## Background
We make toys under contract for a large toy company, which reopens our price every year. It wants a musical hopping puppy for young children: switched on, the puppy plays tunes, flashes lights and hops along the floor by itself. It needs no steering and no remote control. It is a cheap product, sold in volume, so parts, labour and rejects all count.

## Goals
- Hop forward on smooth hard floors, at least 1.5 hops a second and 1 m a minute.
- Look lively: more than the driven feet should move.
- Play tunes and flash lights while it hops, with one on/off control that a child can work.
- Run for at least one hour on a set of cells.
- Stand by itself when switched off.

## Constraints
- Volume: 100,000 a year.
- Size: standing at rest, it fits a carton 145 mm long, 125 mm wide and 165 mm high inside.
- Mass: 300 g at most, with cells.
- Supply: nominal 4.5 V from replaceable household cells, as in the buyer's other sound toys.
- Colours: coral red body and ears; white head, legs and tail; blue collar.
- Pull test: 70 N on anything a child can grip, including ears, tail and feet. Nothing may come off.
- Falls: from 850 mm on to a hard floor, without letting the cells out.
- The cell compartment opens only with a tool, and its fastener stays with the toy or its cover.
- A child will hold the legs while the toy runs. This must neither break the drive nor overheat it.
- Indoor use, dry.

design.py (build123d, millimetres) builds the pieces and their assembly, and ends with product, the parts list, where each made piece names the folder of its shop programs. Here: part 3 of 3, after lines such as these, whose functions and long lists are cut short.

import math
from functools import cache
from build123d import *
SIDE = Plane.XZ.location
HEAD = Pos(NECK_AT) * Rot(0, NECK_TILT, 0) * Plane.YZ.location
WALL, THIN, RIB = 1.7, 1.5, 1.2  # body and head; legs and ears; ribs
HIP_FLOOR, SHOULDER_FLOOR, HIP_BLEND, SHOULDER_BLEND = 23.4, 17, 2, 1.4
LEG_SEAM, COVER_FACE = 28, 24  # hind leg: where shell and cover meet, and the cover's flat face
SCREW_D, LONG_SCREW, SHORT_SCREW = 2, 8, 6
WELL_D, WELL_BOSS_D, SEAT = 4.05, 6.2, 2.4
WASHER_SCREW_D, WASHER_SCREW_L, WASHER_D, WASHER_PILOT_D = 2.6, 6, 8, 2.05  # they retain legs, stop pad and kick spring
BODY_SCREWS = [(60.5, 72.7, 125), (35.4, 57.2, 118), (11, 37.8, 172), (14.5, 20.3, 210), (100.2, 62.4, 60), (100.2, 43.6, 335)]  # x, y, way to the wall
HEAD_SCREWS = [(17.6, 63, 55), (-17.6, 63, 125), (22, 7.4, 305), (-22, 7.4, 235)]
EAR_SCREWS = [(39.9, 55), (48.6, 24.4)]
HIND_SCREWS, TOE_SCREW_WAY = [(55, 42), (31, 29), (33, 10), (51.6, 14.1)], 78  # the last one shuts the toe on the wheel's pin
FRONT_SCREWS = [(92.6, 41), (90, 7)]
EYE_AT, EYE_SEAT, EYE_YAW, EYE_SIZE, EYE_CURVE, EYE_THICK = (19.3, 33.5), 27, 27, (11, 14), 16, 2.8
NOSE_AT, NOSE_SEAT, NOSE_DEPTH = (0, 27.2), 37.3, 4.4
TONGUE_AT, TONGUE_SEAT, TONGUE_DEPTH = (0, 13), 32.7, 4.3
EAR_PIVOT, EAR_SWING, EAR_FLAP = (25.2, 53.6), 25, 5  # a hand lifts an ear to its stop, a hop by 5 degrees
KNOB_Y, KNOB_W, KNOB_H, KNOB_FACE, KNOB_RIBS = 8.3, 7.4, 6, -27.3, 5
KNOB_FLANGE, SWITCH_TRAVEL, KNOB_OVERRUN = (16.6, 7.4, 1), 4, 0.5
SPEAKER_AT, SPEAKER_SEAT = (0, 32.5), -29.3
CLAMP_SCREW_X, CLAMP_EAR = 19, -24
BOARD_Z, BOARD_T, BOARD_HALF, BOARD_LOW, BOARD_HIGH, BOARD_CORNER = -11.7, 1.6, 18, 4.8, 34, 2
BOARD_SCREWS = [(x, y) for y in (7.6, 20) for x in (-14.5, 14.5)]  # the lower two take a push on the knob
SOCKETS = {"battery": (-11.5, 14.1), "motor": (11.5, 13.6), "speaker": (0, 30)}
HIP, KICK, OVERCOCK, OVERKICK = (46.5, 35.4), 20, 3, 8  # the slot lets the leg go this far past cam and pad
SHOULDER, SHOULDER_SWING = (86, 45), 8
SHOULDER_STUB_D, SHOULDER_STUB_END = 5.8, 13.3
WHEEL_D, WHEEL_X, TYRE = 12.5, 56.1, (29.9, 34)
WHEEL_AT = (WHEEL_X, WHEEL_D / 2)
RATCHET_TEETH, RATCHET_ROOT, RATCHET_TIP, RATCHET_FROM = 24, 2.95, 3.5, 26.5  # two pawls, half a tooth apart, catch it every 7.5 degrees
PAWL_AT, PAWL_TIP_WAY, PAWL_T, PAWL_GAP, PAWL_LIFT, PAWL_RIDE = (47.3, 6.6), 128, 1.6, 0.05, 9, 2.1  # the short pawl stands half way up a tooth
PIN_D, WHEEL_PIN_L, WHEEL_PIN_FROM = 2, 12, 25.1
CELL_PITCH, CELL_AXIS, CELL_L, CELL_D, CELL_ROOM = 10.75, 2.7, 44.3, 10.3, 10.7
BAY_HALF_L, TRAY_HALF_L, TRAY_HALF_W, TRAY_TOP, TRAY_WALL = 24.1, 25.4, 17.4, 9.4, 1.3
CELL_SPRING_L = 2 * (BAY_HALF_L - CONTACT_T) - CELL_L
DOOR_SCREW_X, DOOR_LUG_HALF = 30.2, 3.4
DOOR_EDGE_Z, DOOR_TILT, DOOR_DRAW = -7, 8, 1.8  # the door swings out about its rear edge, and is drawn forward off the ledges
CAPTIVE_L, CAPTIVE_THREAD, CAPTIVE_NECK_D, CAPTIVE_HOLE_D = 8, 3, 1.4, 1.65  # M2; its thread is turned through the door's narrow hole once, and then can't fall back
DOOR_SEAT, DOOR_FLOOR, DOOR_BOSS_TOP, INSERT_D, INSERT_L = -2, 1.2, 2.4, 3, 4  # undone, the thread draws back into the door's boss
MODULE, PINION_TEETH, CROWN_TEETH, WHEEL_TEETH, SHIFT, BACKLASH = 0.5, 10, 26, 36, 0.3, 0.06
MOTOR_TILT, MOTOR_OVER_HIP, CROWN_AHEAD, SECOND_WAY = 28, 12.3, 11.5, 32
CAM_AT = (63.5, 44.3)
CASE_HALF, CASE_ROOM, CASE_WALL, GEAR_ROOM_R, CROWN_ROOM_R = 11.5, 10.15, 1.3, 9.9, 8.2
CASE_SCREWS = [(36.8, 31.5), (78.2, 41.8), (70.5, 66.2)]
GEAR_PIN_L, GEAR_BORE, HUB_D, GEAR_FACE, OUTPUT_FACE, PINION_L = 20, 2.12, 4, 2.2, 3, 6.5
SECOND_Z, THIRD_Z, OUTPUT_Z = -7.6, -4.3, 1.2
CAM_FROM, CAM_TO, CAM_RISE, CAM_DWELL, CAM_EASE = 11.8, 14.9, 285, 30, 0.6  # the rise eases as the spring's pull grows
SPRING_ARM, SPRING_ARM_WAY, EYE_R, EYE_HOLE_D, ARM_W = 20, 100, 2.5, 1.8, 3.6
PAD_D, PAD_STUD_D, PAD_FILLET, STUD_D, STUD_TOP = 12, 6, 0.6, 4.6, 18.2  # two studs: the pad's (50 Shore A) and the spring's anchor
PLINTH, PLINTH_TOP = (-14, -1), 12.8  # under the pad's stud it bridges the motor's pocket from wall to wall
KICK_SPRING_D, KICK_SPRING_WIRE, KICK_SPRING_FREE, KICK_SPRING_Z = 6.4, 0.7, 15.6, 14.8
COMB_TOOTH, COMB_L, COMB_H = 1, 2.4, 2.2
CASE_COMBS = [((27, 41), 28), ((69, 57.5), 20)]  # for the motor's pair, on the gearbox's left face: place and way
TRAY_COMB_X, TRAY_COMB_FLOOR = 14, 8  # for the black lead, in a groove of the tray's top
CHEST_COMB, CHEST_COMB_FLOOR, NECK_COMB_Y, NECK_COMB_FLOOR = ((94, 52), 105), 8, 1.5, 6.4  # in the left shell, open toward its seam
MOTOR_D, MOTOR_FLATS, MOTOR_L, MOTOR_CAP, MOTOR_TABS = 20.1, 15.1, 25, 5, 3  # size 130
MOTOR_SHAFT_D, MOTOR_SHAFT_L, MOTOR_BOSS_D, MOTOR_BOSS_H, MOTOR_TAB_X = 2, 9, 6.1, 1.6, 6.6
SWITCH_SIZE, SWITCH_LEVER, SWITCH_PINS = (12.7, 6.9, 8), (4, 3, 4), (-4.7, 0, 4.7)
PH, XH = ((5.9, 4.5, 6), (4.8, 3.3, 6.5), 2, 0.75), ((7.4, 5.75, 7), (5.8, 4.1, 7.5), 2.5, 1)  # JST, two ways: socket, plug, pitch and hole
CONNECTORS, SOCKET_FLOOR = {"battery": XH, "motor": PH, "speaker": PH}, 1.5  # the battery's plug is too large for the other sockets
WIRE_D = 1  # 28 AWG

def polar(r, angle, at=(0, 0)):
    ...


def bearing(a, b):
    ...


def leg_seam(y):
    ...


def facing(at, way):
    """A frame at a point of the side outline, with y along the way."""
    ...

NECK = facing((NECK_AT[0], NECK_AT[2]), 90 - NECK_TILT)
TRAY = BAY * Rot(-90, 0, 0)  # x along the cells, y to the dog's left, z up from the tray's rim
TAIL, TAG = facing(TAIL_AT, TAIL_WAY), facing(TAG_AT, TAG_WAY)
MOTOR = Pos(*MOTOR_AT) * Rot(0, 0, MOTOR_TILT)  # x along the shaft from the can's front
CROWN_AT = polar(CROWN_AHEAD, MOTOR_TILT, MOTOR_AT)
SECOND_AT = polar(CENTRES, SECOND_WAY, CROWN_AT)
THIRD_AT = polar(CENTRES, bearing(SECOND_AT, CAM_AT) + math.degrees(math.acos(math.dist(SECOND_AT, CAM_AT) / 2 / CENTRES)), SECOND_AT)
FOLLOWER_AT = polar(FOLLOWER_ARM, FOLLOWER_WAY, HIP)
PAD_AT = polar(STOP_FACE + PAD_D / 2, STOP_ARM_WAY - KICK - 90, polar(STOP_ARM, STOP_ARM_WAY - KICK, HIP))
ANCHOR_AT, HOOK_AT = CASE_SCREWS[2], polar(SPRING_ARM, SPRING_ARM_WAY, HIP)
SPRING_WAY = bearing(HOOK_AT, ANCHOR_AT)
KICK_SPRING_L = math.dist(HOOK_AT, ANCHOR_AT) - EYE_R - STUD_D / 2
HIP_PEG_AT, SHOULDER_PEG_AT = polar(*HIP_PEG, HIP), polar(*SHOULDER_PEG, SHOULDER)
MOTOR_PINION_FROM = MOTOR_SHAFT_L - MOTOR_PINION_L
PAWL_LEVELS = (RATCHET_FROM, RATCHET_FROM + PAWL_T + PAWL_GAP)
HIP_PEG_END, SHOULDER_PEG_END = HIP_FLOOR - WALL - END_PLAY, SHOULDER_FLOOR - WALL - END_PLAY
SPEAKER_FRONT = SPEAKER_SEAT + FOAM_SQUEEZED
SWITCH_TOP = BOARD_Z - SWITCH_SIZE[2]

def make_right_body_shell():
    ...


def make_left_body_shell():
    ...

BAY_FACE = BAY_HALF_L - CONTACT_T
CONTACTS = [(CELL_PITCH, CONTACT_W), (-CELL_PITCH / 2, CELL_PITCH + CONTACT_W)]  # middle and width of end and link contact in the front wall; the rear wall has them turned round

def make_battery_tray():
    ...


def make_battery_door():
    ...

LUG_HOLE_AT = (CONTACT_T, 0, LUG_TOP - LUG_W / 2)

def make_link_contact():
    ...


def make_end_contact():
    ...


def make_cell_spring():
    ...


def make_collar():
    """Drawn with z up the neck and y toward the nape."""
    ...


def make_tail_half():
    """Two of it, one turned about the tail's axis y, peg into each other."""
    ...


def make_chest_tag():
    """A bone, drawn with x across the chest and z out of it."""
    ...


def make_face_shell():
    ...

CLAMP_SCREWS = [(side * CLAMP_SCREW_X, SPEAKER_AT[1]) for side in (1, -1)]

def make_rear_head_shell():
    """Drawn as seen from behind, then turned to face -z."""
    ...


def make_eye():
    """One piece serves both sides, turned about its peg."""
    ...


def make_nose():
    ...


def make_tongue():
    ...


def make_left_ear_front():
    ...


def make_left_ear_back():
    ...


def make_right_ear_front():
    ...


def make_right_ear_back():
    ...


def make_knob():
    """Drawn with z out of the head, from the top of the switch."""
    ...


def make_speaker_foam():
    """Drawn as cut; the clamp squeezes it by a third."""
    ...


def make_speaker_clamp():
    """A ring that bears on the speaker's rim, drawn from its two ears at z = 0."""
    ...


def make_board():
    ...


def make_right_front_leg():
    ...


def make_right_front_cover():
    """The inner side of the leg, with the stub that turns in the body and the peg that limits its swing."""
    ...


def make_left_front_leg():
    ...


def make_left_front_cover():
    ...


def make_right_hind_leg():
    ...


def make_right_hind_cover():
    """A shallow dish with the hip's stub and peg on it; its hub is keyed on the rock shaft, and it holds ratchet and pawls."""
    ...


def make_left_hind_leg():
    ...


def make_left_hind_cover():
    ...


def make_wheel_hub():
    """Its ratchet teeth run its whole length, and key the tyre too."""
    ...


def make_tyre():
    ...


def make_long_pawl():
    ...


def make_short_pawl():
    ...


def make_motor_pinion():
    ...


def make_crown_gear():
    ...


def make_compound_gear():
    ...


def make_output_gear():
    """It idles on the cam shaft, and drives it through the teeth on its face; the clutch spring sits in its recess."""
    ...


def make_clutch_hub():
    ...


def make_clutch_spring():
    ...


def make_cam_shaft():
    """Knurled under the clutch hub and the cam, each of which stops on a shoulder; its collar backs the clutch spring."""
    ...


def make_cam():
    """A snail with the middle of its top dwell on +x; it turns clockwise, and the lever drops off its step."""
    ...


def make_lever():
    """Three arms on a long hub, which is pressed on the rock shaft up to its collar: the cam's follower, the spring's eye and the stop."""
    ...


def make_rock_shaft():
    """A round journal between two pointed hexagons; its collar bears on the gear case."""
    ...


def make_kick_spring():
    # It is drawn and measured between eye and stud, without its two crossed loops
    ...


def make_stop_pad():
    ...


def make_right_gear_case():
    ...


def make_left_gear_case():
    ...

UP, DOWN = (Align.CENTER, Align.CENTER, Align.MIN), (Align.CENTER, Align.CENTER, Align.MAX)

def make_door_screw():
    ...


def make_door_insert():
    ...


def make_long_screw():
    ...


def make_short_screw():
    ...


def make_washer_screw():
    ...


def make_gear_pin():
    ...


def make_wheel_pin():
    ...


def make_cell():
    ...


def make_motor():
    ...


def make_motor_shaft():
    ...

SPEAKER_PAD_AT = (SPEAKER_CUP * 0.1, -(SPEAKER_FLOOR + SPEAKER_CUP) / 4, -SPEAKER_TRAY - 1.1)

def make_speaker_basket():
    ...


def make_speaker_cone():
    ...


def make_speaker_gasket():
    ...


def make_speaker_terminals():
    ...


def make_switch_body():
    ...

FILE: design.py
def make_switch_lever():
    with BuildPart() as lever:
        with Locations((-SWITCH_TRAVEL / 2, 0, SWITCH_SIZE[2] - 0.95)):
            Box(*SWITCH_LEVER[:2], SWITCH_LEVER[2] + 0.95, align=UP)
    return lever.part


def socket(size, plug_size, pitch, _):
    with BuildPart() as header:
        Box(*size, align=UP)
        with Locations((0, 0, SOCKET_FLOOR)):
            Box(plug_size[0] - 0.04, *plug_size[1:], align=UP, mode=Mode.SUBTRACT)
            with Locations((0, -size[1] / 2)):
                Box(1.2, 2, size[2], align=UP, mode=Mode.SUBTRACT)  # keyway
        with GridLocations(pitch, 1, 2, 1):
            Box(pitch / 4, pitch / 4, 3.4, align=DOWN)
    return header.part


def plug(size):
    with BuildPart() as housing:
        Box(*size, align=UP)
        with Locations((0, -size[1] / 2)):
            Box(1, 1.2, size[2], align=UP)  # key
    return housing.part


def make_socket():
    return socket(*PH)


def make_plug():
    return plug(PH[1])


def make_battery_socket():
    return socket(*XH)


def make_battery_plug():
    return plug(XH[1])


# ---------------------------------------------------------------- assembly

def seated(at, z, way):
    """The place of a screw whose head bears at z and lies toward way."""
    return Pos(at[0], at[1], z) * Rot(0 if way > 0 else 180, 0, 0)


def meshing(driver_at, driver_turn, at):
    """How far a wheel is turned so that a gap meets a tooth of its pinion."""
    way = bearing(driver_at, at)
    return way + 180 + 180 / WHEEL_TEETH + (way - driver_turn) * PINION_TEETH / WHEEL_TEETH


def spot(frame, x=0, y=0, z=0):
    return [round(v, 3) for v in (frame * Pos(x, y, z)).position]


def heading(frame, x, y, z):
    return [round(v, 5) for v in ((frame * Pos(x, y, z)).position - frame.position).normalized()]


def copies(name, first, last):
    return [f"{name}-{k}" for k in range(first, last + 1)]


CROWN_TURN = MOTOR_TILT + 180
SECOND_TURN = meshing(CROWN_AT, CROWN_TURN, SECOND_AT)
THIRD_TURN = meshing(SECOND_AT, SECOND_TURN, THIRD_AT)
OUTPUT_TURN = meshing(THIRD_AT, THIRD_TURN, CAM_AT)
WHEEL_TURN = PAWL_TIP_WAY - 1
CELLS = [(CELL_PITCH, 0), (0, 180), (-CELL_PITCH, 0)]  # in series: y in the tray, and how each is turned from plus forward

if __name__ == "__main__":
    tray, shaft, speaker = SIDE * TRAY, SIDE * MOTOR * Rot(0, 90, 0), HEAD * Pos(*SPEAKER_AT, SPEAKER_FRONT) * Rot(180, 0, 0)
    switch, output = HEAD * Pos(0, KNOB_Y, BOARD_Z) * Rot(180, 0, 0), SIDE * Pos(*CAM_AT) * Rot(0, 0, OUTPUT_TURN)
    end_places, link_places = ([tray * Rot(0, 0, turn) * Pos(BAY_FACE, y, 0) for turn in (0, 180)] for y, _ in CONTACTS)
    cell_places = [tray * Pos(0, y, CELL_AXIS) * Rot(0, 0, turn) * Pos(-BAY_FACE, 0, 0) * Rot(0, 90, 0) for y, turn in CELLS]
    socket_places = {name: HEAD * Pos(*at, BOARD_Z + BOARD_T) for name, at in SOCKETS.items()}
    long_screw, short_screw, washer_screw = make_long_screw(), make_short_screw(), make_washer_screw()
    tail_half, eye, compound_gear, gear_pin, wheel_pin = make_tail_half(), make_eye(), make_compound_gear(), make_gear_pin(), make_wheel_pin()
    wheel_hub, tyre, long_pawl, short_pawl = make_wheel_hub(), make_tyre(), make_long_pawl(), make_short_pawl()
    end_contact, link_contact, cell_spring, cell, small_socket, small_plug = make_end_contact(), make_link_contact(), make_cell_spring(), make_cell(), make_socket(), make_plug()

    assembly = Compound(children=[
        SIDE * make_left_body_shell(),  # Left body shell-1
        SIDE * make_right_body_shell(),  # Right body shell-1
        *[SIDE * seated(at, SEAT, 1) * long_screw for at in BODY_SCREWS],  # Body screw
        *[SIDE * TAIL * Rot(0, turn, 0) * tail_half for turn in (0, 180)],  # Tail half
        SIDE * TAG * Rot(-90, 0, -90) * make_chest_tag(),  # Chest tag-1
        HEAD * Rot(-90, 0, 0) * make_collar(),  # Collar-1
        tray * make_battery_tray(),  # Battery tray-1
        tray * make_battery_door(),  # Battery door-1
        tray * seated((DOOR_SCREW_X, 0), DOOR_SEAT, -1) * make_door_screw(),  # Door screw-1
        tray * seated((DOOR_SCREW_X, 0), DOOR_BOSS_TOP, -1) * make_door_insert(),  # Door insert-1
        *[place * end_contact for place in end_places],  # End contact
        *[place * link_contact for place in link_places],  # Link contact
        *[place * cell_spring for place in cell_places],  # Cell spring
        *[place * Pos(0, 0, CELL_SPRING_L) * cell for place in cell_places],  # Cell
        HEAD * make_face_shell(),  # Face shell-1
        HEAD * make_rear_head_shell(),  # Rear head shell-1

        *[HEAD * seated(at, -SEAT, -1) * long_screw for at in HEAD_SCREWS],  # Head screw
        *[HEAD * Pos(side * EYE_AT[0], EYE_AT[1], EYE_SEAT) * Rot(0, 0, 90 - 90 * side) * eye for side in (1, -1)],  # Eye
        HEAD * Pos(*NOSE_AT, NOSE_SEAT) * make_nose(),  # Nose-1
        HEAD * Pos(*TONGUE_AT, TONGUE_SEAT) * make_tongue(),  # Tongue-1
        HEAD * make_left_ear_front(),  # Left ear front-1
        HEAD * make_left_ear_back(),  # Left ear back-1
        HEAD * make_right_ear_front(),  # Right ear front-1
        HEAD * make_right_ear_back(),  # Right ear back-1
        *[HEAD * seated((side * x, y), -SEAT, -1) * short_screw for side in (1, -1) for x, y in EAR_SCREWS],  # Ear screw
        speaker * make_speaker_foam(),  # Speaker foam-1
        speaker * make_speaker_basket(),  # Speaker basket-1
        speaker * make_speaker_cone(),  # Speaker cone-1
        speaker * make_speaker_gasket(),  # Speaker gasket-1
        speaker * make_speaker_terminals(),  # Speaker terminals-1
        HEAD * Pos(*SPEAKER_AT, CLAMP_EAR) * make_speaker_clamp(),  # Speaker clamp-1
        *[HEAD * seated(at, CLAMP_EAR + THIN, 1) * short_screw for at in CLAMP_SCREWS],  # Clamp screw
        HEAD * Pos(0, 0, BOARD_Z) * make_board(),  # Board-1
        *[HEAD * seated(at, BOARD_Z + BOARD_T, 1) * short_screw for at in BOARD_SCREWS],  # Board screw
        switch * make_switch_body(),  # Switch body-1
        switch * make_switch_lever(),  # Switch lever-1
        HEAD * Pos(-SWITCH_TRAVEL / 2, KNOB_Y, SWITCH_TOP) * Rot(0, 180, 0) * make_knob(),  # Knob-1
        socket_places["battery"] * make_battery_socket(),  # Battery socket-1
        socket_places["battery"] * Pos(0, 0, SOCKET_FLOOR) * make_battery_plug(),  # Battery plug-1
        *[socket_places[name] * small_socket for name in ("motor", "speaker")],  # Socket
        *[socket_places[name] * Pos(0, 0, SOCKET_FLOOR) * small_plug for name in ("motor", "speaker")],  # Plug
        SIDE * make_right_front_leg(),  # Right front leg-1
        SIDE * make_right_front_cover(),  # Right front cover-1
        SIDE * make_left_front_leg(),  # Left front leg-1
        SIDE * make_left_front_cover(),  # Left front cover-1
        *[SIDE * seated(at, side * (leg_seam(at[1]) - SEAT), -side) * short_screw for side in (1, -1) for at in FRONT_SCREWS],  # Front leg screw
        *[SIDE * seated(at, side * end, -side) * washer_screw for side in (1, -1) for at, end in ((SHOULDER, SHOULDER_STUB_END), (SHOULDER_PEG_AT, SHOULDER_PEG_END))],  # Shoulder screw
        SIDE * make_right_hind_leg(),  # Right hind leg-1
        SIDE * make_right_hind_cover(),  # Right hind cover-1
        SIDE * make_left_hind_leg(),  # Left hind leg-1
        SIDE * make_left_hind_cover(),  # Left hind cover-1
        *[SIDE * seated(at, side * (LEG_SEAM - SEAT), -side) * short_screw for side in (1, -1) for at in HIND_SCREWS],  # Hind leg screw
        *[SIDE * seated(HIP_PEG_AT, side * HIP_PEG_END, -side) * washer_screw for side in (1, -1)],  # Hip screw
        *[SIDE * Pos(*WHEEL_AT, z) * Rot(0, 0, WHEEL_TURN) * wheel_hub for z in (RATCHET_FROM, -TYRE[1])],  # Wheel hub
        *[SIDE * Pos(*WHEEL_AT, z) * Rot(0, 0, WHEEL_TURN) * tyre for z in (TYRE[0], -TYRE[1])],  # Tyre
        *[SIDE * seated(WHEEL_AT, side * WHEEL_PIN_FROM, side) * wheel_pin for side in (1, -1)],  # Wheel pin
        *[SIDE * Pos(*PAWL_AT, z) * long_pawl for z in (PAWL_LEVELS[0], -PAWL_LEVELS[0] - PAWL_T)],  # Long pawl
        *[SIDE * Pos(*PAWL_AT, z) * Rot(0, 0, PAWL_RIDE) * short_pawl for z in (PAWL_LEVELS[1], -PAWL_LEVELS[1] - PAWL_T)],  # Short pawl
        SIDE * make_left_gear_case(),  # Left gear case-1
        SIDE * make_right_gear_case(),  # Right gear case-1
        *[SIDE * seated(at, -SEAT, -1) * long_screw for at in CASE_SCREWS],  # Gearbox screw
        shaft * make_motor(),  # Motor-1
        shaft * make_motor_shaft(),  # Motor shaft-1
        shaft * Pos(0, 0, MOTOR_PINION_FROM) * make_motor_pinion(),  # Motor pinion-1
        *[SIDE * Pos(*at, -GEAR_PIN_L / 2) * gear_pin for at in (CROWN_AT, SECOND_AT, THIRD_AT)],  # Gear pin
        SIDE * Pos(*CROWN_AT) * Rot(0, 0, CROWN_TURN) * make_crown_gear(),  # Crown gear-1
        SIDE * Pos(*SECOND_AT, SECOND_Z) * Rot(0, 0, SECOND_TURN) * compound_gear,  # Compound gear-1
        SIDE * Pos(*THIRD_AT, THIRD_Z) * Rot(0, 0, THIRD_TURN) * compound_gear,  # Compound gear-2
        output * Pos(0, 0, OUTPUT_Z) * make_output_gear(),  # Output gear-1
        output * make_clutch_hub(),  # Clutch hub-1
        output * Pos(0, 0, OUTPUT_Z + GEAR_FACE) * make_clutch_spring(),  # Clutch spring-1
        output * make_cam_shaft(),  # Cam shaft-1
        SIDE * Pos(*CAM_AT, CAM_FROM) * Rot(0, 0, bearing(CAM_AT, FOLLOWER_AT)) * make_cam(),  # Cam-1
        SIDE * Pos(*HIP) * make_lever(),  # Lever-1
        SIDE * Pos(*HIP) * make_rock_shaft(),  # Rock shaft-1
        SIDE * Pos(*PAD_AT, PLINTH_TOP) * make_stop_pad(),  # Stop pad-1
        SIDE * Pos(*polar(EYE_R, SPRING_WAY, HOOK_AT), KICK_SPRING_Z) * Rot(0, 0, SPRING_WAY) * Rot(0, 90, 0) * make_kick_spring(),  # Kick spring-1
        *[SIDE * seated(at, STUD_TOP, 1) * washer_screw for at in (ANCHOR_AT, PAD_AT)],  # Stud screw
    ])

    RED, WHITE, BLUE, BLACK, NATURAL = "#e8474f plastic", "#f4f2ee plastic", "#4aa3dc plastic", "black plastic", "#efeadb plastic"
    RIGHT, LEFT, FORE, AFT, UPWARD = [0, -1, 0], [0, 1, 0], heading(HEAD, 0, 0, 1), heading(HEAD, 0, 0, -1), heading(HEAD, 0, 1, 0)
    BELLY, SHAFT_WAY = heading(tray, 0, 0, -1), heading(shaft, 0, 0, 1)
    MOTOR_NAME, SWITCH_NAME = "small brushed DC motor 130, 3.7 V, 13000 rpm, knurled shaft", "slide switch SPDT, 12.7 x 6.9, 4 mm travel, lever 4"
    MILKY = "#f4f2ee translucent plastic"  # lightly pigmented: the head's wall passes a quarter of the lamps' light
    SPEAKER_NAME, PLUG_NAME, BATTERY_PLUG_NAME = "small loudspeaker 28 x 5, 8 ohm, 0.5 W", "JST PH 2-way", "JST XH 2-way"
    PAWLS = [(f"{side.lower()} {kind.lower()} pawl", f"{kind} pawl-{k}", k, side, ride) for k, side in ((1, "Right"), (2, "Left")) for kind, ride in (("Long", 0), ("Short", PAWL_RIDE))]
    STAGE = WHEEL_TEETH / PINION_TEETH
    STRIDE = round(1.5 * math.dist(HIP, WHEEL_AT) * math.radians(KICK))  # the kick's stroke, and half as much again in flight

    def made(material, finish, *names, **more):
        return {name: {"folder": name.lower().replace(" ", "_"), "material": material, "finish": finish, **more} for name in names}

    def bought(what, *names, **more):
        return {name: {"bought": what, **more} for name in names}

    def put(what, way=None, travel=40):
        return {"put": [what] if isinstance(what, str) else what, **({"from": way, "travel": travel} if way else {})}

    def hinge(name, on, at, z=0, **more):
        return {"name": name, "type": "hinge", "on": on, "moves": name, "at": spot(SIDE, *at, z), "axis": LEFT, **more}

    def lead(finish, *points):
        return {"d": WIRE_D, "finish": finish, "through": [["body", spot(frame, *at), heading(frame, *way)] for frame, at, way in points]}

    def through(frame, slots, slot, z):
        """A lead's way through one slot of a comb, counted from the comb's rear or upper edge."""
        return [(frame, ((COMB_TOOTH + WIRE_D) * (slot - (slots - 1) / 2), end * COMB_L, z), (0, 1, 0)) for end in (-1, 1)]

    def into_plug(name, pole):
        _, size, pitch, _ = CONNECTORS[name]
        return socket_places[name], (pole * pitch / 2, 0, SOCKET_FLOOR + size[2]), (0, 0, -1)

    def up_the_neck(slot, name, pole):
        return [*through(SIDE * NECK * Pos(0, NECK_COMB_Y), 4, slot, COMB_H / 2 - NECK_COMB_FLOOR), into_plug(name, pole)]

    def over_the_gearbox(slot):
        return [*(point for row in CASE_COMBS for point in through(SIDE * facing(*row), 2, slot, -CASE_HALF - COMB_H / 2)), (SIDE, (78 + 1.5 * slot, 64.5 - 1.5 * slot, -CASE_HALF - 1), (0.8, 1, 0.3))]

    def up_the_chest(slot):
        return [(SIDE, (86, 38.5 - 2 * slot, COMB_H / 2 - CHEST_COMB_FLOOR), (1, 0.6, 0)), *through(SIDE * facing(*CHEST_COMB), 2, slot, COMB_H / 2 - CHEST_COMB_FLOOR)]

    def along_the_tray():
        combs = (tray * Pos(x, -CELL_PITCH / 2) * Rot(0, 0, -90) for x in (-TRAY_COMB_X, TRAY_COMB_X))
        over_end = lambda x: (tray, (x, -CELL_PITCH / 2, TRAY_TOP + WIRE_D / 2 + 0.1), (1, 0, 0))
        return [over_end(-BAY_FACE), *(point for frame in combs for point in through(frame, 1, 0, TRAY_COMB_FLOOR + COMB_H / 2)), over_end(BAY_FACE)]

    def hind_leg(side, k, inward, outward):
        return {"group": f"{side.lower()} hind leg", "steps": [
            {"group": f"{side.lower()} wheel", "steps": [put(f"Wheel hub-{k}"), put(f"Tyre-{k}", outward)]},
            put(f"{side} hind cover-1"), put(f"Wheel pin-{k}", outward), put(f"Long pawl-{k}", outward), put(f"Short pawl-{k}", outward), put(f"@{side.lower()} wheel", outward),
            put(f"{side} hind leg-1", outward), put(copies("Hind leg screw", 4 * k - 3, 4 * k), inward)]}

    def legs_on(side, k, inward, outward):
        return [put(f"{side} body shell-1"), put(f"@{side.lower()} front leg", outward), put(f"@{side.lower()} hind leg", outward), put([*copies("Shoulder screw", 2 * k - 1, 2 * k), f"Hip screw-{k}"], inward)]

    def front_leg(side, k, inward):
        return {"group": f"{side.lower()} front leg", "steps": [put(f"{side} front leg-1"), put(f"{side} front cover-1", inward), put(copies("Front leg screw", 2 * k - 1, 2 * k), inward)]}

    def ear(side, k):
        return {"group": f"{side.lower()} ear", "steps": [put(f"{side} ear front-1"), put(f"{side} ear back-1", AFT), put(copies("Ear screw", 2 * k - 1, 2 * k), AFT)]}

    def hop(k):
        """The lever drops off the cam's step and the legs kick; the ears bounce, and fall while the cam cocks the legs again."""
        return [{"move": {"cam": 360 * k + 45, "roll": STRIDE * (k + 1), "left ear": EAR_FLAP, "right ear": EAR_FLAP, "left shoulder": SHOULDER_SWING / 2, "right shoulder": SHOULDER_SWING / 2}, "seconds": 0.15, "steady": True},
                {"move": {"cam": 360 * (k + 1), "left ear": 0, "right ear": 0, "left shoulder": 0, "right shoulder": 0}, "seconds": 0.5, "steady": True}]

    product = {
        "name": "Musical hopping toy puppy",
        "yearly": 100000,
        "pieces": {
            **made("ABS", RED, "Left body shell", "Right body shell", "Battery tray", "Battery door", "Tongue", "Left ear front", "Left ear back", "Right ear front", "Right ear back"),
            **made("ABS", MILKY, "Face shell", "Rear head shell"),
            **made("ABS", WHITE, "Tail half", "Chest tag", "Speaker clamp",
                   *(f"{side} {end} {piece}" for side in ("Right", "Left") for end in ("front", "hind") for piece in ("leg", "cover"))),
            **made("ABS", BLUE, "Collar"),
            **made("ABS", BLACK, "Nose", "Knob"),
            **made("ABS", "#10213c plastic", "Eye"),
            **made("TPU", "black rubber", "Tyre"),
            **made("acetal (POM)", NATURAL, "Left gear case", "Right gear case", "Motor pinion", "Crown gear", "Compound gear", "Output gear", "Clutch hub", "Lever", "Long pawl", "Wheel hub"),
            **made("acetal (POM)", BLACK, "Short pawl"),  # black, to tell it from the long one
            **made("PA6", NATURAL, "Cam"),
            **made("foam", "black rubber", "Speaker foam"),
            **made("rubber NBR", "black rubber", "Stop pad"),
            **made("cold-heading steel C10C", "zinc steel", "Cam shaft", "Rock shaft"),
            **made("spring steel", "steel", "Kick spring", "Clutch spring"),
            **made("spring steel", "nickel", "Cell spring"),
            **made("brass C260", "nickel", "End contact", "Link contact"),
            **made("FR4", "green", "Board"),
            **bought(f"TAPPING {SCREW_D}x{LONG_SCREW}", "Body screw", "Head screw", "Gearbox screw", finish="blackened steel"),
            **bought(f"captive pan-head screw M{SCREW_D}x{CAPTIVE_L}, necked", "Door screw", material="steel", finish="blackened steel", grams=0.24,
                     threads=[{"male": True, "d": SCREW_D, "pitch": 0.4, "from": [0, 0, CAPTIVE_THREAD - CAPTIVE_L], "to": [0, 0, -CAPTIVE_L]}]),
            **bought(f"INSERT M{SCREW_D}x{INSERT_L}", "Door insert"),
            **bought(f"TAPPING {SCREW_D}x{SHORT_SCREW}", "Ear screw", "Clamp screw", "Board screw", "Front leg screw", "Hind leg screw"),
            **bought(f"washer-head tapping screw {WASHER_SCREW_D}x{WASHER_SCREW_L}", "Shoulder screw", "Hip screw", "Stud screw", material="steel", finish="zinc steel", grams=0.6,
                     threads=[{"male": True, "d": WASHER_SCREW_D, "pitch": -1, "from": [0, 0, 0], "to": [0, 0, -WASHER_SCREW_L]}]),
            **bought(f"ISO2338 {PIN_D}x{GEAR_PIN_L}", "Gear pin"),
            **bought(f"ISO2338 {PIN_D}x{WHEEL_PIN_L}", "Wheel pin"),
            **bought("CELL AAA", "Cell"),
            **bought(MOTOR_NAME, "Motor", material="steel", finish="zinc steel", grams=16.6),
            **bought(MOTOR_NAME, "Motor shaft", material="steel", finish="steel", grams=0.27),
            **bought(SPEAKER_NAME, "Speaker basket", material="steel", finish="zinc steel", grams=5.2),
            **bought(SPEAKER_NAME, "Speaker cone", material="polyester film", finish=WHITE, grams=0.16, flexible=True),
            **bought(SPEAKER_NAME, "Speaker gasket", material="grey board", finish="dark grey paint", grams=0.08),
            **bought(SPEAKER_NAME, "Speaker terminals", material="epoxy board with solder pads", finish="tin", grams=0.03),
            **bought(SWITCH_NAME, "Switch body", material="steel and phenolic", finish="zinc steel", grams=1.54),
            **bought(SWITCH_NAME, "Switch lever", material="acetal (POM)", finish=BLACK, grams=0.3),
            **bought(f"{BATTERY_PLUG_NAME} board socket B2B-XH-A, 3 A", "Battery socket", material="PA66 with tinned brass pins", finish=NATURAL, grams=0.3),
            **bought(f"{BATTERY_PLUG_NAME} plug XHP-2, 3 A", "Battery plug", material="PA66 with tinned bronze contacts", finish=NATURAL, grams=0.2),
            **bought(f"{PLUG_NAME} board socket B2B-PH-K, 2 A", "Socket", material="PA66 with tinned brass pins", finish=NATURAL, grams=0.15),
            **bought(f"{PLUG_NAME} plug PHR-2, 2 A", "Plug", material="PA66 with tinned bronze contacts", finish=NATURAL, grams=0.1)},
        "bodies": {
            "body": ["Left body shell-1"],
            "motor": ["Motor shaft-1", "Motor pinion-1"],
            "crown gear": ["Crown gear-1"],
            "second gear": ["Compound gear-1"],
            "third gear": ["Compound gear-2"],
            "cam": ["Cam shaft-1", "Output gear-1", "Clutch hub-1", "Clutch spring-1", "Cam-1"],  # the output gear slips on the shaft when the legs are held
            "hips": ["Rock shaft-1", "Lever-1", "Right hind leg-1", "Right hind cover-1", "Left hind leg-1", "Left hind cover-1", *copies("Hind leg screw", 1, 8), *copies("Hip screw", 1, 2), *copies("Wheel pin", 1, 2)],
            "right wheel": ["Wheel hub-1", "Tyre-1"],
            "left wheel": ["Wheel hub-2", "Tyre-2"],
            **{name: [copy] for name, copy, *_ in PAWLS},
            "right shoulder": ["Right front leg-1", "Right front cover-1", *copies("Front leg screw", 1, 2), *copies("Shoulder screw", 1, 2)],
            "left shoulder": ["Left front leg-1", "Left front cover-1", *copies("Front leg screw", 3, 4), *copies("Shoulder screw", 3, 4)],
            "left ear": ["Left ear front-1", "Left ear back-1", *copies("Ear screw", 1, 2)],
            "right ear": ["Right ear front-1", "Right ear back-1", *copies("Ear screw", 3, 4)],
            "switch": ["Switch lever-1", "Knob-1"]},
        "joins": [
            ["Tail half-1", "Tail half-2", "glue"],
            *([name, "Face shell-1", "glue"] for name in ("Eye-1", "Eye-2", "Nose-1", "Tongue-1")),
            *([name, "Battery tray-1", "press"] for name in (*copies("End contact", 1, 2), *copies("Link contact", 1, 2))),  # by their barbs
            ["Door insert-1", "Battery tray-1", "press"],  # set in hot
            ["Cell spring-1", "Link contact-2", "solder"], ["Cell spring-2", "Link contact-1", "solder"], ["Cell spring-3", "End contact-2", "solder"],
            *([name, "Board-1", "solder"] for name in ("Switch body-1", "Battery socket-1", *copies("Socket", 1, 2))),
            ["Battery plug-1", "Battery socket-1", "press"], *([f"Plug-{k}", f"Socket-{k}", "press"] for k in (1, 2)),  # they hold by their own contacts and friction lock
            ["Knob-1", "Switch lever-1", "press"],  # a light push fit; the head's wall retains the knob
            ["Motor pinion-1", "Motor shaft-1", "press"],
            ["Clutch hub-1", "Cam shaft-1", "press"], ["Cam-1", "Cam shaft-1", "press"], ["Lever-1", "Rock shaft-1", "press"],
            *([f"{side} hind cover-1", "Rock shaft-1", "press"] for side in ("Right", "Left")),  # a push fit without lash; the hip screws retain the legs
            ["Stop pad-1", "Right gear case-1", "press"],  # a light push fit; its washer screw retains the pad
            *([f"Tyre-{k}", f"Wheel hub-{k}", "press"] for k in (1, 2))],
        "joints": [
            hinge("cam", "body", CAM_AT), hinge("third gear", "body", THIRD_AT), hinge("second gear", "body", SECOND_AT), hinge("crown gear", "body", CROWN_AT),
            {"name": "motor", "type": "hinge", "on": "body", "moves": "motor", "at": spot(shaft), "axis": SHAFT_WAY},
            # The kick lifts the toy off the floor, and squeezes the pad up to 8 degrees past the range
            hinge("hips", "body", HIP, range=[-OVERCOCK, KICK], lifted=True),
            *(joint for side, way in (("right", 1), ("left", -1)) for joint in (
                hinge(f"{side} wheel", "hips", WHEEL_AT, way * TYRE[0]),
                hinge(f"{side} shoulder", "body", SHOULDER, way * SHOULDER_FLOOR, range=[-SHOULDER_SWING, SHOULDER_SWING], holds_by="load"),
                {"name": f"{side} ear", "type": "hinge", "on": "body", "moves": f"{side} ear", "at": spot(HEAD, -way * EAR_PIVOT[0], EAR_PIVOT[1]), "axis": heading(HEAD, 0, 0, -way), "range": [0, EAR_SWING], "holds_by": "load"})),
            *(hinge(name, "hips", PAWL_AT, (3 - 2 * k) * PAWL_LEVELS[bool(ride)], range=[ride - PAWL_LIFT, ride + 1]) for name, _, k, _, ride in PAWLS),
            {"name": "switch", "type": "slide", "on": "body", "moves": "switch", "at": spot(switch), "axis": LEFT, "range": [0, SWITCH_TRAVEL], "holds_by": ["Switch lever-1", "Switch body-1"]}],
        "stops": [
            {"joint": "hips", "at": KICK, "between": ["Lever-1", "Stop pad-1"]},
            {"joint": "hips", "at": -OVERCOCK, "between": ["Right hind cover-1", "Right body shell-1"]},
            *({"joint": name, "at": ride - PAWL_LIFT, "between": [copy, f"{side} hind cover-1"]} for name, copy, _, side, ride in PAWLS),
            *({"joint": f"{side.lower()} shoulder", "at": at, "between": [f"{side} front cover-1", f"{side} body shell-1"]} for side in ("Right", "Left") for at in (-SHOULDER_SWING, SHOULDER_SWING)),
            *({"joint": f"{side.lower()} ear", "at": at, "between": [f"{side} ear front-1", "Face shell-1"]} for side in ("Right", "Left") for at in (0, EAR_SWING)),
            *({"joint": "switch", "at": at, "between": ["Switch lever-1", "Switch body-1"]} for at in (0, SWITCH_TRAVEL))],
        "couples": [
            {"follows": "third gear", "drive": "cam", "ratio": -STAGE, "between": ["Compound gear-2", "Output gear-1"]},
            {"follows": "second gear", "drive": "third gear", "ratio": -STAGE, "between": ["Compound gear-1", "Compound gear-2"]},
            {"follows": "crown gear", "drive": "second gear", "ratio": -STAGE, "between": ["Crown gear-1", "Compound gear-1"]},
            {"follows": "motor", "drive": "crown gear", "ratio": CROWN_TEETH / PINION_TEETH, "between": ["Motor pinion-1", "Crown gear-1"]}],
        "followers": [
            {"joint": "hips", "between": ["Lever-1", "Cam-1"], "toward": 1},
            *({"joint": name, "between": [copy, f"Wheel hub-{k}"], "toward": 1} for name, copy, k, *_ in PAWLS)],
        "springs": [{"copy": "Kick spring-1", "from": ["hips", spot(SIDE, *polar(EYE_R, SPRING_WAY, HOOK_AT), KICK_SPRING_Z)],
                     "to": ["body", spot(SIDE, *polar(EYE_R + KICK_SPRING_L, SPRING_WAY, HOOK_AT), KICK_SPRING_Z)]}],
        # Rated: 0.7 mN m of the motor through 121 to 1, less a third for the gears. Peak: the motor at 0.75 A; the clutch slips before that.
        "drives": [{"joint": "cam", "by": ["Motor-1", "Motor shaft-1"], "rated": 0.055, "peak": 0.115, "speed": 660}],
        # It hops: the pawls lock the wheels in the kick, and they roll while the legs are cocked
        "rolls": {"along": [1, 0, 0], "wheels": [["right wheel", "Tyre-1"], ["left wheel", "Tyre-2"]]},
        "balances": True,  # it leaves the floor in each hop, but stands by itself without power
        # One rail: 4.5 V from three AAA cells; 0.4 A running, 1.4 A with the motor stalled. Plugs and 28 AWG leads bear 2 A.
        # Cells: red and black lead to J1, by the only large plug. In the plus lead lie Q3, which blocks reversed cells, the slide switch (the only stop) and the resettable fuse F1.
        # Motor: 0.3 A at 4 V, by two leads from J2, switched by MOSFET Q1 with its freewheel diode; the resettable fuse F2 (0.5 A) opens if it stalls.
        # Loudspeaker: two leads from J3, driven by Q2.
        # Three LEDs of 2 cd at 20 mA stand on the board, 35 mm behind the translucent face, and light it with some 400 lx. There is no brake, encoder or sensor.
        "cables": [
            lead("red plastic", (end_places[0], LUG_HOLE_AT, (1, -0.1, 0.2)), *up_the_chest(1), *up_the_neck(3, "battery", -1)),
            lead("black plastic", (end_places[1], LUG_HOLE_AT, (1, -0.2, 0.1)), (tray, (-TRAY_HALF_L - 2, -8, TRAY_TOP + 0.3), (0, 1, 0.1)), *along_the_tray(), (tray, (DOOR_SCREW_X + 2, 0, TRAY_TOP + 0.8), (1, 0.8, 0)),
                 *up_the_chest(0), *up_the_neck(2, "battery", 1)),
            lead("yellow plastic", (shaft, (MOTOR_TAB_X, 0, -MOTOR_L - MOTOR_TABS + 0.6), (1, 0.3, -0.3)), (SIDE, (16, 38.4, -CASE_HALF - 1.4), (0.7, 0.7, -0.5)), *over_the_gearbox(0), *up_the_neck(0, "motor", 1)),
            lead("blue plastic", (shaft, (-MOTOR_TAB_X, 0, -MOTOR_L - MOTOR_TABS + 0.6), (1, 0, -0.6)), (shaft, (3, -2.5, -MOTOR_L - MOTOR_TABS - 0.8), (1, 0, 0)),
                 (SIDE, (17.5, 35.8, -CASE_HALF - 1.4), (0.8, 0.8, -0.5)), *over_the_gearbox(1), *up_the_neck(1, "motor", -1)),
            *(lead("white plastic", (speaker, (pole * SPEAKER_PAD_AT[0], SPEAKER_PAD_AT[1], SPEAKER_PAD_AT[2] - 0.2), (0, 0, -1)), (HEAD, (pole, BOARD_HIGH + 6, -2), (0, -0.1, 1)),
                   (HEAD, (pole, BOARD_HIGH + 1, 3), (0, -1, 0)), into_plug("speaker", pole)) for pole in (1, -1))],
        # Tray and gearbox each get their own two leads on the bench, pressed into their own combs, so that neither is tied to the other.
        # In the open left shell the battery's pair then goes into the chest's comb, and all four into the neck's, clear of the seam.
        # The gearbox goes in cocked, with the legs against their forward stops: hexagons and funnels then meet within 3 degrees.
        "order": [
            {"group": "cam shaft", "steps": [put("Cam shaft-1"), put("Clutch spring-1", LEFT), put("Output gear-1", LEFT), put("Clutch hub-1", LEFT)]},
            {"group": "motor", "steps": [put(["Motor-1", "Motor shaft-1"]), put("Motor pinion-1", SHAFT_WAY)]},
            {"group": "rock shaft", "steps": [put("Rock shaft-1"), put("Lever-1", RIGHT)]},
            {"group": "gearbox", "steps": [
                put("Left gear case-1"), put(copies("Gear pin", 1, 3), RIGHT), put("Compound gear-1", RIGHT), put("Crown gear-1", RIGHT), put("Compound gear-2", RIGHT), put("@cam shaft", RIGHT), put("@motor", RIGHT),
                put("Right gear case-1", RIGHT), put(copies("Gearbox screw", 1, 3), LEFT), put("Cam-1", RIGHT), put("Stop pad-1", RIGHT), put("@rock shaft", RIGHT, 60), put("Kick spring-1", RIGHT), put(copies("Stud screw", 1, 2), RIGHT)]},
            *({"group": name.lower(), "steps": [put(name), put(f"Cell spring-{k}", heading(cell_places[k - 1], 0, 0, 1))]} for k, name in ((1, "Link contact-2"), (2, "Link contact-1"), (3, "End contact-2"))),
            {"group": "tray", "steps": [put("Battery tray-1"), put("Door insert-1", BELLY), put("End contact-1", BELLY), put("@end contact-2", BELLY), put("@link contact-1", BELLY), put("@link contact-2", BELLY)]},
            {"group": "tail", "steps": [put("Tail half-1"), put("Tail half-2", LEFT)]},
            front_leg("Right", 1, LEFT), front_leg("Left", 2, RIGHT), hind_leg("Right", 1, LEFT, RIGHT), hind_leg("Left", 2, RIGHT, LEFT), ear("Left", 1), ear("Right", 2),
            {"group": "right side", "steps": legs_on("Right", 1, LEFT, RIGHT)},
            {"group": "face", "steps": [put("Face shell-1"), put(["Eye-1", "Eye-2", "Nose-1", "Tongue-1"], FORE)]},
            {"group": "board", "steps": [put("Board-1"), put(["Battery socket-1", *copies("Socket", 1, 2)], FORE), put(["Switch body-1", "Switch lever-1"], AFT), put("Knob-1", AFT)]},
            {"group": "back of the head", "steps": [
                put("Rear head shell-1"), put("Speaker foam-1", FORE), put(["Speaker basket-1", "Speaker cone-1", "Speaker gasket-1", "Speaker terminals-1"], FORE), put("Speaker clamp-1", FORE), put(copies("Clamp screw", 1, 2), FORE),
                put("@board", FORE), put(copies("Board screw", 1, 4), FORE), put("Plug-2", FORE)]},
            *legs_on("Left", 2, RIGHT, LEFT), put("@tray", RIGHT, 50), put("@tail", RIGHT), put("Chest tag-1", RIGHT), put("@gearbox", RIGHT, 60),
            put("@right side", RIGHT, 60), put(copies("Body screw", 1, 6), RIGHT), put("Collar-1", UPWARD),
            put("@back of the head", AFT, 60), put(["Battery plug-1", "Plug-1"], FORE), put("@left ear", FORE), put("@right ear", FORE), put("@face", FORE, 60), put(copies("Head screw", 1, 4), AFT),
            put(copies("Cell", 1, 3), BELLY),
            {"put": ["Battery door-1"], "turn": {"at": spot(tray, -TRAY_HALF_L, 0, DOOR_EDGE_Z), "axis": LEFT, "angle": DOOR_TILT},
             "path": [[v * DOOR_DRAW for v in heading(tray, 1, 0, 0)], [v * 30 for v in BELLY]]}, put("Door screw-1", BELLY)],
        "show": [{"move": {"switch": SWITCH_TRAVEL}, "seconds": 0.6}, {"light": True, "seconds": 0.4}, *(step for k in range(7) for step in hop(k)), {"move": {"switch": 0}, "seconds": 0.5}],
        "spec": {"grams": 230,
                 "volts": 4.5, "size": [130, 112, 150],
                 "loads": [{"on": "Tail half-1", "newtons": 70, "way": heading(SIDE * TAIL, 0, 1, 0)},  # the pull test of toys
                           *({"on": f"{side} ear front-1", "newtons": 70, "way": heading(HEAD, way, 0, 0), "at": spot(HEAD, way * EAR_SCREWS[1][0], EAR_SCREWS[1][1])} for side, way in (("Left", 1), ("Right", -1))),
                           {"on": "Tyre-1", "newtons": 70, "way": LEFT}]},
    }
